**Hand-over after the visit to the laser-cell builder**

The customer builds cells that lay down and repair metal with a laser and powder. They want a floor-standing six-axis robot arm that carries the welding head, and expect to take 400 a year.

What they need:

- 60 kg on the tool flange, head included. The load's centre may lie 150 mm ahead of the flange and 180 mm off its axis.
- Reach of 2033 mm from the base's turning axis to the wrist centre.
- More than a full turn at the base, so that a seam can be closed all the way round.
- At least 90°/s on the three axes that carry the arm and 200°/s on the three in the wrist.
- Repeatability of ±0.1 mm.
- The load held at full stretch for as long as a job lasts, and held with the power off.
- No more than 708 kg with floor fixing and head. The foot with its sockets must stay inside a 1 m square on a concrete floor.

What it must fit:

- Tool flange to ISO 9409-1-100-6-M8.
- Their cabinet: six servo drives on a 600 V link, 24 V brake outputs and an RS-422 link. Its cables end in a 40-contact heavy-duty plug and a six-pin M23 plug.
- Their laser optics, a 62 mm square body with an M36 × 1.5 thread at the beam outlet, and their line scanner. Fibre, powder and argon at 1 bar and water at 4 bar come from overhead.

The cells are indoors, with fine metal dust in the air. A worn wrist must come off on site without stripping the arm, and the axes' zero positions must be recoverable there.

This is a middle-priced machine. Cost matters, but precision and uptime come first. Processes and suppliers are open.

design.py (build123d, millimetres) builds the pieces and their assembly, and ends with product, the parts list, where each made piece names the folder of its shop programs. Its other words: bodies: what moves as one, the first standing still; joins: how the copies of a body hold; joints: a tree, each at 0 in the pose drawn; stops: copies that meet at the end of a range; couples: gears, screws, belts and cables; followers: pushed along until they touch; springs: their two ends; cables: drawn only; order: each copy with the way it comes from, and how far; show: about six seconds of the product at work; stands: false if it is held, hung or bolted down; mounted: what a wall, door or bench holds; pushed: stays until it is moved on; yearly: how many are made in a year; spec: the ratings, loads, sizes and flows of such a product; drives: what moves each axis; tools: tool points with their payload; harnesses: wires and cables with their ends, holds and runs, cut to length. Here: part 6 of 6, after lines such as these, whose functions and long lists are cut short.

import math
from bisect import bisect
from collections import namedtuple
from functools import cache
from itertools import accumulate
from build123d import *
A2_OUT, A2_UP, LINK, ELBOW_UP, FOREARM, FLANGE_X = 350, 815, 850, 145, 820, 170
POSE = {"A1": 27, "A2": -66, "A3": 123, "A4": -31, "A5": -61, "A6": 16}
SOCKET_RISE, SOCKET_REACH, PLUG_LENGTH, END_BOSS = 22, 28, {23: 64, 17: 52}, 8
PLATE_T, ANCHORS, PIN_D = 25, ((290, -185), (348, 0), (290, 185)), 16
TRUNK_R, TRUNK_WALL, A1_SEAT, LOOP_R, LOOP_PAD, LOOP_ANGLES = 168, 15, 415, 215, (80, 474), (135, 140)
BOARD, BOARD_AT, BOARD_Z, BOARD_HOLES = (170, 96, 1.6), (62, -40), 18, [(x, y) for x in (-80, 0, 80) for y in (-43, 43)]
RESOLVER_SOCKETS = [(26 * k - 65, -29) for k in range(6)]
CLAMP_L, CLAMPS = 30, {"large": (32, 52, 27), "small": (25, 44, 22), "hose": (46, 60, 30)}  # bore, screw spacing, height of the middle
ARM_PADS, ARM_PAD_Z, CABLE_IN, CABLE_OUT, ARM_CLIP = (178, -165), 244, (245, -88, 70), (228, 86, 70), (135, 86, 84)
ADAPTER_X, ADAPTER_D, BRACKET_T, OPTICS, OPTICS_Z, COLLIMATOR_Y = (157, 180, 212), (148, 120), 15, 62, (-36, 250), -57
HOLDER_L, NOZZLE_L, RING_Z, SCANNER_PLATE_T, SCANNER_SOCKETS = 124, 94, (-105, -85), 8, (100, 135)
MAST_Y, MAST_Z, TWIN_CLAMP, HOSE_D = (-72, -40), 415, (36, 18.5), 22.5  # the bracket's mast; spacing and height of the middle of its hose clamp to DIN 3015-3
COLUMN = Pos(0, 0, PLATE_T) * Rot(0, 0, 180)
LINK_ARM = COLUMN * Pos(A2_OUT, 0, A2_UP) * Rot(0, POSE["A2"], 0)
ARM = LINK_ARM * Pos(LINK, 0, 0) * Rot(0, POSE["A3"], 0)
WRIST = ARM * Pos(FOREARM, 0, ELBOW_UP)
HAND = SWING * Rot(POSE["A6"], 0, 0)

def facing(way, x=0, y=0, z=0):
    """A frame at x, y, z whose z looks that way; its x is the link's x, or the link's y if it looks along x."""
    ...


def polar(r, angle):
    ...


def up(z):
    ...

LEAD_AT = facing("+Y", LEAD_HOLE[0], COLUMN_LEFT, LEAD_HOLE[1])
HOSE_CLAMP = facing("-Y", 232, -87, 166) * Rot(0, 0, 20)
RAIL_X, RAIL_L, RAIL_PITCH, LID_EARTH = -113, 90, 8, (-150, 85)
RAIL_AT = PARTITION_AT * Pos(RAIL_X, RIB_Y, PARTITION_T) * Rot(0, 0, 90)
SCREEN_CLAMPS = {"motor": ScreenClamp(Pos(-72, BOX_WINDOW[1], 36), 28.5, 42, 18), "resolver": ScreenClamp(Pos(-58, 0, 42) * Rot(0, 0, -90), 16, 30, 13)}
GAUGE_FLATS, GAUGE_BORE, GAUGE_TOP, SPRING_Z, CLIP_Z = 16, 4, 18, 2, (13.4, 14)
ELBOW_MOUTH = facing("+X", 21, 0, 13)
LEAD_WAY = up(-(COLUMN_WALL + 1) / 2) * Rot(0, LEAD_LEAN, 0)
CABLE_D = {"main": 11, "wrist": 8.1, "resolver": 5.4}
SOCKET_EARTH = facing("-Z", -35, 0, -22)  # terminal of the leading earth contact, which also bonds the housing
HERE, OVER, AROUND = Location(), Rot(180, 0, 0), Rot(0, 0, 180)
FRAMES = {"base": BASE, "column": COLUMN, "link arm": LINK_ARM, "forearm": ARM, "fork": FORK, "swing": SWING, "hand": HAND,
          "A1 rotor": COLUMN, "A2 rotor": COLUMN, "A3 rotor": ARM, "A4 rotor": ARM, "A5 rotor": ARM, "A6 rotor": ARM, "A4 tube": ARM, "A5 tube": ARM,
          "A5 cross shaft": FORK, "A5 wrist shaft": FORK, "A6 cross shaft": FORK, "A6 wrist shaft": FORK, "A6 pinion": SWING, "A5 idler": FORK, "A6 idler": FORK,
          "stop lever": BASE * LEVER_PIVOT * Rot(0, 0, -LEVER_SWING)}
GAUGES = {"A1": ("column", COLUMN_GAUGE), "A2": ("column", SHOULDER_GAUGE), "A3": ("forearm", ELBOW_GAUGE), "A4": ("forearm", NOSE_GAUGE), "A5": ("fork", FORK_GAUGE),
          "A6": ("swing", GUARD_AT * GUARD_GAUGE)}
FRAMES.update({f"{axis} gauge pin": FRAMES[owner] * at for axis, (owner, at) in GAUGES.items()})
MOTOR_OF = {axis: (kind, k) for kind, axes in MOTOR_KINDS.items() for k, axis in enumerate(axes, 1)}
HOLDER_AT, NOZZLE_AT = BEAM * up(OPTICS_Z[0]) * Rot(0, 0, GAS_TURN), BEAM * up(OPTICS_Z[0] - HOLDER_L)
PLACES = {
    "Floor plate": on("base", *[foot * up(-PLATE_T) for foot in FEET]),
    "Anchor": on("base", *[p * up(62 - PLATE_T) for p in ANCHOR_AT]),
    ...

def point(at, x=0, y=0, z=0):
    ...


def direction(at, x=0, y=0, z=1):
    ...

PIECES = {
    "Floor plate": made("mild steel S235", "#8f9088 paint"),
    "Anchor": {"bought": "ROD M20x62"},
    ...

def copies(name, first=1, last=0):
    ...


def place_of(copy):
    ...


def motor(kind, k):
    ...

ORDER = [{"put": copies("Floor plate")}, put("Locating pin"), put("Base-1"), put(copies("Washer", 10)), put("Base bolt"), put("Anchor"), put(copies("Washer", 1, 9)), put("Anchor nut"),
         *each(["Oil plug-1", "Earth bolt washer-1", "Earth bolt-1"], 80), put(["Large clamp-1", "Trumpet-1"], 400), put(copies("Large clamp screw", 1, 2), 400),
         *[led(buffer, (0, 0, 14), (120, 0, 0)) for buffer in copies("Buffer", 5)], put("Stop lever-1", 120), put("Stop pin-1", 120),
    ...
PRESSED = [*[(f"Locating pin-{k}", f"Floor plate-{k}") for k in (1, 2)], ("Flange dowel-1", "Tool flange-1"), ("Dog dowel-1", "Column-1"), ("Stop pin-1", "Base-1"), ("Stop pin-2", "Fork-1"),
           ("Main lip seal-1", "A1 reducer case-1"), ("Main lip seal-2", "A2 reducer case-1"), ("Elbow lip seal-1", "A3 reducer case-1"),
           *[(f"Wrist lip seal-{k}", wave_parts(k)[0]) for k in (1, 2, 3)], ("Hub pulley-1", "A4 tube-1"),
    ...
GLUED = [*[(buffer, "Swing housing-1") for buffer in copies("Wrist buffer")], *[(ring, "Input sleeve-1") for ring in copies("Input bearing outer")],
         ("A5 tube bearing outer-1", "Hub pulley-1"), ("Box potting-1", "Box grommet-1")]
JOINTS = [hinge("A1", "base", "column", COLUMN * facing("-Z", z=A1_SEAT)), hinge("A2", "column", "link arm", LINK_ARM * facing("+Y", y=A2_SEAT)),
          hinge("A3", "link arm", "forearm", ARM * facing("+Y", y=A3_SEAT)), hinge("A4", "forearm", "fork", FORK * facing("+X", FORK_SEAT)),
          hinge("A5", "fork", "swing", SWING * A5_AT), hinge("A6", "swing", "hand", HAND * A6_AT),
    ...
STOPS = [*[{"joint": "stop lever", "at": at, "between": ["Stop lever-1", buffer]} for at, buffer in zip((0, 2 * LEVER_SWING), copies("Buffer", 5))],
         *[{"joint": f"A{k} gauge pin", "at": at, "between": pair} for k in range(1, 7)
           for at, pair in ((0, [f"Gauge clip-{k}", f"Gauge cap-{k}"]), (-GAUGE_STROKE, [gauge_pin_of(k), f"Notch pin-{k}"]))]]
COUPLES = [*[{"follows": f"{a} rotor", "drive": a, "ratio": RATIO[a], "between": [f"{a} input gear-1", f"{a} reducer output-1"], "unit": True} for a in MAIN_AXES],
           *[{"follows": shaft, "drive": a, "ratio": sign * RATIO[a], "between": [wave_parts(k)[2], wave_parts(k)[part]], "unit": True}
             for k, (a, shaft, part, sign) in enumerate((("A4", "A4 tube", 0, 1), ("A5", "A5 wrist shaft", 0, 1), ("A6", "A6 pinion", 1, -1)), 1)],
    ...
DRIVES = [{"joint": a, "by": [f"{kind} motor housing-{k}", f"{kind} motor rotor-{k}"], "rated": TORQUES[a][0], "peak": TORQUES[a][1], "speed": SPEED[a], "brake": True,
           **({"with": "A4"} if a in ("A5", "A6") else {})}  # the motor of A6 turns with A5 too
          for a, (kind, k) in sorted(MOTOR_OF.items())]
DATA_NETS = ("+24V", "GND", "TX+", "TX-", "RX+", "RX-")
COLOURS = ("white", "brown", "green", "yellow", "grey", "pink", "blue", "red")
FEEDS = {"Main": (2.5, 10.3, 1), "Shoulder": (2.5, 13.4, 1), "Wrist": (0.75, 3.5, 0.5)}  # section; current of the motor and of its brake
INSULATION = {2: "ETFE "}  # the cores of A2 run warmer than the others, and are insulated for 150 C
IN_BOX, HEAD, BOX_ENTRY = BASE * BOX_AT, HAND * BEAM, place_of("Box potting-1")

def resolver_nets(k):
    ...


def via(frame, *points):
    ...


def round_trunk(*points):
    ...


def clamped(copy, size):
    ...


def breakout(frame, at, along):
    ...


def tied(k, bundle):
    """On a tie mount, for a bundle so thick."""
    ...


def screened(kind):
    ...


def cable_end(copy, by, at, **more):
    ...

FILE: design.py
def rail_end(middle):
    return cable_end("Earth rail-1", "ferrule", IN_BOX * RAIL_AT * facing("+X", 5, middle * RAIL_PITCH, 6.5), row=direction(IN_BOX * RAIL_AT, 0, 1, 0), pitch=RAIL_PITCH)


def motor_plug(k, signal):
    kind, d, n = *(("Main", 23) if k < 4 else ("Wrist", 17)), (k - 1) % 3 * 2 + 1 + signal
    plug, socket = f"{kind} motor plug-{n}", motor(*MOTOR_OF[f"A{k}"])[-2 + signal]
    return cable_end(socket, f"M{d} {8 if signal else 6}", place_of(plug) * up(PLUG_LENGTH[d] - 10), drawn=plug, keyed="coded insert and axis label")


def motor_cores(k):
    """Net, colour, section and current of each core; the last is the earth."""
    mm2, amps, brake = FEEDS[MOTOR_OF[f"A{k}"][0]]
    return [*[(f"{phase}{k}", colour, mm2, amps) for phase, colour in zip("UVW", ("black", "brown", "grey"))],
            (f"BRAKE{k}+", "red", 0.75, brake), (f"BRAKE{k}-", "blue", 0.75, brake), ("PE", "green-yellow", mm2, 0)]


def motor_tails(k):
    """Behind their screen clamp the cores go on without their jacket, in a loop that lets the lid come 200 off."""
    return [[net, f"rail.{k}" if net == "PE" else f"power.{5 * k - 5 + pin}", f"tails.{6 * k - 6 + pin}", f"{mm2} mm2 600 V {INSULATION.get(k, '')}{colour}", load]
            for pin, (net, colour, mm2, load) in enumerate(motor_cores(k), 1)]


def motor_cables(k):
    cores = motor_cores(k)
    return [{"kind": f"6x{cores[0][2]} screened {INSULATION.get(k, '')}robot cable", "d": CABLE_D["main" if k < 4 else "wrist"], "from": "tails", "to": f"motor {k}",
             "cores": [[net, str(6 * k - 6 + pin), str(pin), f"{colour} {mm2} mm2", load] for pin, (net, colour, mm2, load) in enumerate(cores, 1)]},
            {"kind": "8x0.14 screened robot cable", "d": CABLE_D["resolver"], "from": f"input {k}", "to": f"resolver {k}",
             "cores": [[net, str(pin), str(pin), colour, 0.05] for pin, (net, colour) in enumerate(zip(resolver_nets(k), COLOURS), 1)]}]


def to_cell(*at):
    """The lines go on upward, in the cell's hose package."""
    return {"by": "open", "body": "hand", "at": point(HEAD, *at), "out": direction(HEAD, z=-1)}


def head_socket(copy, pins, *at):
    return cable_end(copy, f"M12 {pins}", HEAD * Pos(*at), keyed="coding")


def head_line(kind, first, last="cell", d=6, **more):
    return {"kind": kind, "d": d, "from": first, "to": last, **more}


def head_link(name, kind, d, first, length, points, last):
    return {"name": name, "ends": {"a": first, "b": last}, "runs": [["a", length, *via(HEAD, *points), "b"]], "cables": [head_line(kind, "a", "b", d)]}


A1_LOOP = round_trunk((130, 107), (100, 107), (75, 107), (50, 107), (27, 130), (11, 192), (5, 277), (11, 362), (27, 424), (50, 447), (78, 447), (105, 447))
ROBOT_HARNESS = {
    "name": "Robot harness", "after": "Wrist motor plug-6",
    "ends": {"power": cable_end("Box lid-1", "heavy-duty 40", place_of("Motor socket-1") * facing("-Z", z=-16), drawn="Motor socket-1", amps=16, fitted_in_place=True),
             "rail": rail_end(-1), "tails": {"by": "strip", **breakout(place_of("Motor screen clamp-1"), (-32, 0, SCREEN_CLAMPS["motor"].middle), (-1, 0, 0))},
             **{f"input {k}": {"board": "Converter board-1", "ref": f"J{k}", "keyed": "axis label"} for k in range(1, 7)},
             **{f"{name} {k}": motor_plug(k, name == "resolver") for k in range(1, 7) for name in ("motor", "resolver")}},

    "holds": {"box": {"by": "Box grommet-1", **breakout(BOX_ENTRY, (0, 0, 0), (0, 0, -1))}, "motor screens": screened("motor"), "resolver screens": screened("resolver"),
              "wall": {"by": "Lead grommet-1", "after": "Lead grommet-1", **breakout(COLUMN * LEAD_AT * LEAD_WAY, (0, 0, 0), (0, 0, 1))},
              "base": clamped("Large clamp-1", "large"), "under": clamped("Large clamp-2", "large"),
              "deck": breakout(COLUMN, (*polar(LOOP_R, 153), 448), (-0.45, -0.89, 0.05)), "shoulder": breakout(COLUMN, (130, 245, 903), (1, 0.15, 0.6)),
              "over": clamped("Small clamp-1", "small"), "link 1": clamped("Small clamp-2", "small"), "link 2": clamped("Small clamp-3", "small"),
              "grip": {"by": "Conduit grip-1", "after": "Conduit grip-1", "at": point(ARM, *CABLE_IN), "along": direction(ARM, 0, 1, 0)}, "saddle": clamped("Saddle-1", "small"),
              "elbow": tied(1, 26), "rear": tied(2, 13)},
    "runs": [{"via": ["power", 352, *via(IN_BOX, (28, 86, 58), (-5, 100, 68), (-65, 100, 88), (-140, 100, 86), (-170, 80, 68), (-138, 70, 52)), "tails"], "cover": "ties"},
             ["tails", 32, "motor screens", 106, "box"], ["rail", 165, *via(IN_BOX, (-108, 62, 22), (-140, 88, 22), (-152, 84, 42)), "tails"],
             ["resolver screens", 135, *via(IN_BOX, (-42, 36, 56)), "box"],
             *[[f"input {k}", 116 + 25 * k, *via(IN_BOX, (BOARD_AT[0] + x - 34, -69, 84), (-56, -44, 66)), "resolver screens"] for k, (x, _) in enumerate(RESOLVER_SOCKETS, 1)],
             {"via": ["box", 195, "base", 1260, *A1_LOOP, "under", 49, "deck"], "cover": "sleeve"},
             ["deck", 260, *via(COLUMN, (-186, 8, 500), (-145, -18, 555)), "motor 1"],
             ["deck", 560, *via(COLUMN, (-196, -15, 500), (-182, -20, 600), (-178, -32, 700), (-170, -95, 752), (-135, -128, 762)), "resolver 1"],
             {"via": ["deck", 495, *via(COLUMN, (-196, 22, 505), (-160, 60, 580), (-70, 112, 612), (0, 110, 640)), "wall",
                      350, *via(COLUMN, (76, 205, 684), (46, 228, 770), (64, 236, 840)), "shoulder"], "cover": "sleeve"},
             ["shoulder", 180, "motor 2"], ["shoulder", 160, "resolver 2"],
             {"via": ["deck", 540, *round_trunk((185, 445), (222, 456), (250, 500), (270, 536)), "over", 830, *via(COLUMN, (260, -320, 610), (390, -340, 850)), "link 1", 151,
                      "link 2", 860, *via(LINK_ARM, (740, -335, 10), (865, -350, -110), (800, -280, -230)), "grip", 280, *via(ARM, (246, 20, 68), (226, 83, 70), (186, 107, 75)),
                      "saddle", 325, *via(ARM, (60, 114, 122), (-20, 122, 146), (-86, 128, 130)), "elbow"], "cover": "sleeve"},
             ["elbow", 230, *via(ARM, (-198, 190, -15)), "motor 3"], ["elbow", 300, *via(ARM, (-190, 200, 5), (-185, 280, -25)), "resolver 3"],
             ["elbow", 190, "motor 4"], ["elbow", 215, "resolver 4"], ["elbow", 170, "motor 5"], ["elbow", 210, "resolver 5"],
             {"via": ["elbow", 440, *via(ARM, (-240, 130, -4), (-370, 128, -6), (-426, 134, 35)), "rear"], "cover": "sleeve"},
             ["rear", 150, *via(ARM, (-436, 142, 196)), "motor 6"], ["rear", 185, *via(ARM, (-455, 126, 204)), "resolver 6"]],
    "wires": [wire for k in range(1, 7) for wire in motor_tails(k)],
    "cables": [cable for k in range(1, 7) for cable in motor_cables(k)]}
EARTH_LEADS = [{"name": f"{name} earth lead", "after": "Box gasket-1", "ends": {"a": end, "rail": rail_end(terminal)}, "runs": [["a", length, *via(IN_BOX, *points), "rail"]],
                "wires": [["PE", "a.1", "rail.1", "4 mm2 flex green-yellow"]]} for name, end, terminal, length, points in (
    ("Socket", cable_end("Motor socket-1", "ferrule", place_of("Motor socket-1") * SOCKET_EARTH), 2.5, 305, [(-10, 60, 66), (-60, 34, 88), (-150, 34, 84), (-168, 56, 40)]),
    ("Lid", cable_end("Lid earth screw-1", "ring M5", place_of("Lid earth screw-1") * facing("+Y"), row=direction(IN_BOX, z=-1)), 3.5, 260,
     [(-160, 34, 94), (-182, 44, 72), (-182, 100, 48), (-160, 100, 20)]))]
DATA_LEAD = {
    "name": "Data lead", "after": "Box gasket-1",
    "ends": {"socket": cable_end("Box lid-1", "M23 6", place_of("Data socket-1") * facing("-Z", z=-14), drawn="Data socket-1"), "board": {"board": "Converter board-1", "ref": "J7"}},
    "runs": [{"via": ["socket", 290, *via(IN_BOX, (-125, -70, 45), (-85, -98, 30), (-50, -70, 40), (-30, -45, 55)), "board"], "cover": "twisted"}],
    "wires": [[net, f"socket.{pin}", f"board.{pin}", f"AWG24 {colour}", 0.5 if pin < 3 else 0.03] for pin, (net, colour) in enumerate(zip(DATA_NETS, COLOURS), 1)]}
MAST_X = -OPTICS / 2 - BRACKET_T - TWIN_CLAMP[1]
CABLE_WAY, MEDIA_WAY = ((MAST_X, side * TWIN_CLAMP[0] / 2) for side in (1, -1))
SLEEVE_Z, FORK_Z = MAST_Z - 7, MAST_Z - 30
HEAD_CABLES = {
    "name": "Head cables",
    "ends": {"cell": to_cell(*CABLE_WAY, MAST_Z + 20), "supply": head_socket("Optics electronics-1", 4, -38, 52, 258), "network": head_socket("Optics electronics-1", 8, -12, 66, 258),
             **{f"scanner {k}": head_socket("Line scanner-1", 8, x, -62, -104) for k, x in enumerate(SCANNER_SOCKETS, 1)}},
    "holds": {"mast": {"by": "Twin clamp-1", **breakout(HEAD, (*CABLE_WAY, SLEEVE_Z), (0, 0, 1))}, "fork": breakout(HEAD, (*CABLE_WAY, FORK_Z), (0, 0, 1)),
              "bracket": tied(5, 10), "pair": breakout(HEAD, (66, 8, 16), (-0.55, 0.8, 0.25))},
    "runs": [{"via": ["cell", 27, "mast", 23, "fork"], "cover": "spiral"}, ["fork", 102, "supply"],
             ["fork", 510, *via(HEAD, (-50, 34, 322), (-8, 40, 280), (50, 42, 284), (84, 48, 350), (26, 58, 410), (-20, 66, 355)), "network"],
             {"via": ["fork", 268, "bracket", 235, *via(HEAD, (-60, 46, 66), (-30, 66, 42), (20, 52, 30)), "pair"], "cover": "ties"},
             ["pair", 125, "scanner 1"], ["pair", 142, "scanner 2"]],
    "cables": [head_line("black sensor cable", "supply", amps=1.5), head_line("light green Cat6 cable", "network", d=6.5), *[head_line("black sensor cable", f"scanner {k}") for k in (1, 2)]]}
NOZZLE_HOSES = {
    "name": "Nozzle hoses",
    "ends": {"cell": to_cell(*MEDIA_WAY, MAST_Z + 20), **{f"powder {k}": cable_end(copy, "fitting", place_of(copy) * up(30)) for k, copy in enumerate(copies("Powder fitting"), 1)},
             **{name: cable_end(copy, "fitting", place_of(copy) * ELBOW_MOUTH) for name, copy in zip(("feed", "return", "gas"), copies("Elbow fitting"))}},
    "holds": {"mast": {"by": "Twin clamp-1", **breakout(HEAD, (*MEDIA_WAY, SLEEVE_Z), (0, 0, 1))}, "fork": breakout(HEAD, (*MEDIA_WAY, FORK_Z), (0, 0, 1)),
              "front": {"tie": "Scanner plate-1", **breakout(HEAD, (44.2, -16, -60), (0, 0, 1))}, "left": tied(3, 10), "right": tied(4, 10)},
    "runs": [{"via": ["cell", 27, "mast", 23, "fork"], "cover": "spiral"},
             {"via": ["fork", 492, *via(HEAD, (-44, -18, 338), (10, -18, 305), (38, -8, 230), (40, -2, 40)), "front"], "cover": "ties"}, ["front", 115, "powder 1"], ["front", 97, "feed"],
             {"via": ["fork", 410, *via(HEAD, (-76, 6, 260), (-72, 38, 150), (-52, 52, 60)), "left"], "cover": "ties"}, ["left", 175, "powder 2"], ["left", 102, "gas"],
             {"via": ["fork", 446, *via(HEAD, (-58, -58, 280), (-40, -96, 150), (-22, -94, 40)), "right"], "cover": "ties"},
             ["right", 149, *via(HEAD, (-32, -34, -100)), "powder 3"], ["right", 135, *via(HEAD, (-36, -18, -98)), "return"]],
    "cables": [head_line("white PU hose", name) for name in ("powder 1", "powder 2", "powder 3", "feed", "return", "gas")]}
COOLING_HOSES = {
    "name": "Cooling hoses",
    "ends": {"cell": to_cell(14, COLLIMATOR_Y, 520), **{name: cable_end("Optics body-1", "fitting", HEAD * Pos(18, y, OPTICS_Z[1])) for name, y in (("feed", 16), ("return", 1))}},
    "holds": {"fibre": {"tie": "Optics collimator-1", **breakout(HEAD, (14.2, COLLIMATOR_Y, 468), (0, 0, 1))}},
    "runs": [["cell", 52, "fibre"], ["fibre", 236, *via(HEAD, (26, -14, 350)), "feed"], ["fibre", 232, *via(HEAD, (27, -26, 350)), "return"]],
    "cables": [head_line("blue PU hose", name) for name in ("feed", "return")]}
HARNESSES = [
    ROBOT_HARNESS, DATA_LEAD, *EARTH_LEADS, HEAD_CABLES, NOZZLE_HOSES, COOLING_HOSES,
    head_link("Sensor cable", "black sensor cable", 6, head_socket("Optics sensor-1", 8, 30, -122, 112), 570,
              [(78, -118, 250), (88, -110, 400), (45, -75, 510), (0, -20, 535)], head_socket("Optics camera-1", 8, -15, 12, 430)),
    head_link("Monitor link", "light green Cat6 cable", 6.5, head_socket("Optics electronics-1", 8, 20, 62, 258), 375,
              [(44, 30, 336), (56, -20, 326), (50, -76, 296), (16, -108, 230)], head_socket("Optics sensor-1", 8, 10, -104, 86))]


def through(owner, frame, at, along):
    return [owner, *breakout(frame, at, along).values()]


# The fibre and the two media hoses hang from the cell's ceiling, which gives them their slack. They belong to the cell, and are only drawn
LINES = [{"d": 12, "finish": "#d8cc30 plastic", "through": [through("hand", HEAD, (0, COLLIMATOR_Y, 482), (0, 0, 1)), through("base", HERE, (-1300, -70, 2260), (0.34, 0, 0.94))]},
         *[{"d": HOSE_D, "finish": "black rubber",
            "through": [through("base", HERE, (-712 - 12 * side, 125, 2260), (0, 0, -1)), through("forearm", ARM, (-40, -118, 232 + 12 * side), (1, 0, -0.22)),
                        through("forearm", ARM, (128, -117, 190 + 12 * side), (1, 0, -0.33)),
                        through("forearm", ARM * HOSE_CLAMP, (0, side * CLAMPS["hose"][0] / 4, CLAMPS["hose"][2]), (1, 0, 0)),
                        through("forearm", ARM, (322 - 14 * side, -100, 400), (0.42, 0.1, 0.9)), through("hand", HEAD, (*way, MAST_Z + 1), (0, 0, -1))]}
           for side, way in ((1, CABLE_WAY), (-1, MEDIA_WAY))]]


def head_at(x, y, z, turn=0):
    centre = WRIST.position + Vector(x, y, z)
    a1, forearm = math.atan2(centre.Y, -centre.X), math.hypot(FOREARM, ELBOW_UP)
    out, high = math.hypot(centre.X, centre.Y) - A2_OUT, centre.Z - PLATE_T - A2_UP
    bend = math.acos((out ** 2 + high ** 2 - LINK ** 2 - forearm ** 2) / (2 * LINK * forearm))
    a2, a3 = -math.atan2(high, out) - math.atan2(forearm * math.sin(bend), LINK + forearm * math.cos(bend)), bend + math.atan2(ELBOW_UP, FOREARM)
    dip, yaw = a2 + a3, a1 + math.radians(POSE["A1"] + turn)
    wrist = (math.atan2(-math.sin(yaw), math.sin(dip) * math.cos(yaw)), -math.acos(math.cos(dip) * math.cos(yaw)), math.atan2(math.cos(dip) * math.sin(yaw), math.sin(dip)))
    return {axis: round(math.degrees(angle) - POSE[axis], 1) for axis, angle in zip(POSE, (a1 + math.radians(POSE["A1"]), a2, a3, *wrist))}


SHOW = [*[{"move": head_at(x, y, 0), "seconds": 0.45, "steady": True} for x, y in ((0, -220), (-220, -220), (-220, 0), (0, 0))],
        {"move": head_at(-300, 150, 120), "seconds": 0.5}, {"move": head_at(-570, 300, 0), "seconds": 0.5}, {"move": head_at(-570, -300, 0), "seconds": 1.1, "steady": True},
        {"move": head_at(730, 480, 560, -70), "seconds": 1.4}, {"move": dict.fromkeys(POSE, 0), "seconds": 1.2}]

product = {
    "name": "Six-axis welding robot, 60 kg, with laser deposition head",
    "yearly": 400,
    "pieces": {name: spec if "bought" in spec else {"folder": name.lower().replace(" ", "_"), **spec} for name, spec in PIECES.items()},
    "bodies": {owner: [f"{name}-{k}" for name, rows in PLACES.items() for k, (where, _) in enumerate(rows, 1) if where == owner] for owner in FRAMES},
    "joins": [*[[a, b, "press"] for a, b in PRESSED], *[[a, b, "glue"] for a, b in GLUED], ["Cooling jacket-1", "Nozzle-1", "braze"]],
    "joints": JOINTS,
    "stops": STOPS,
    "couples": COUPLES,
    "followers": [{"joint": "stop lever", "between": ["Stop lever-1", "Stop dog-1"], "pushed": True}],
    "springs": [{"copy": f"Gauge spring-{k}", "from": [owner, point(FRAMES[owner] * at, z=SPRING_Z)], "to": [f"{axis} gauge pin", point(FRAMES[owner] * at, z=CLIP_Z[0])]}
                for k, (axis, (owner, at)) in enumerate(GAUGES.items(), 1)],
    "drives": DRIVES,
    "tools": [{"on": "Tool flange-1", "at": point(HAND, FLANGE_X), "payload_kg": 60}],
    "harnesses": HARNESSES,
    "cables": LINES,
    "order": ORDER,
    "show": SHOW,
    "stands": False,
    "mounted": [*copies("Floor plate"), *copies("Anchor")],  # the anchors are bonded 170 deep in the concrete, and drawn cut off at the floor
    "spec": {"grams": 665000 + 32000 + 11000,
             "mates": [["Tool flange-1", "PCD 100"]],
             "flows": [*[{"of": "argon with metal powder", "bar": 1, "in": point(place_of(copy), z=28), "out": point(place_of(copy), z=-52), "bore": 1.2} for copy in copies("Powder fitting")],
                       {"of": "water", "bar": 4, "in": point(place_of("Elbow fitting-1") * ELBOW_MOUTH, z=-12), "out": point(place_of("Elbow fitting-2") * ELBOW_MOUTH, z=-12), "bore": 2},
                       {"of": "argon", "bar": 1, "in": point(place_of("Elbow fitting-3") * ELBOW_MOUTH, z=-12), "out": point(HAND * NOZZLE_AT, z=2 - NOZZLE_L), "bore": 2}]},
}
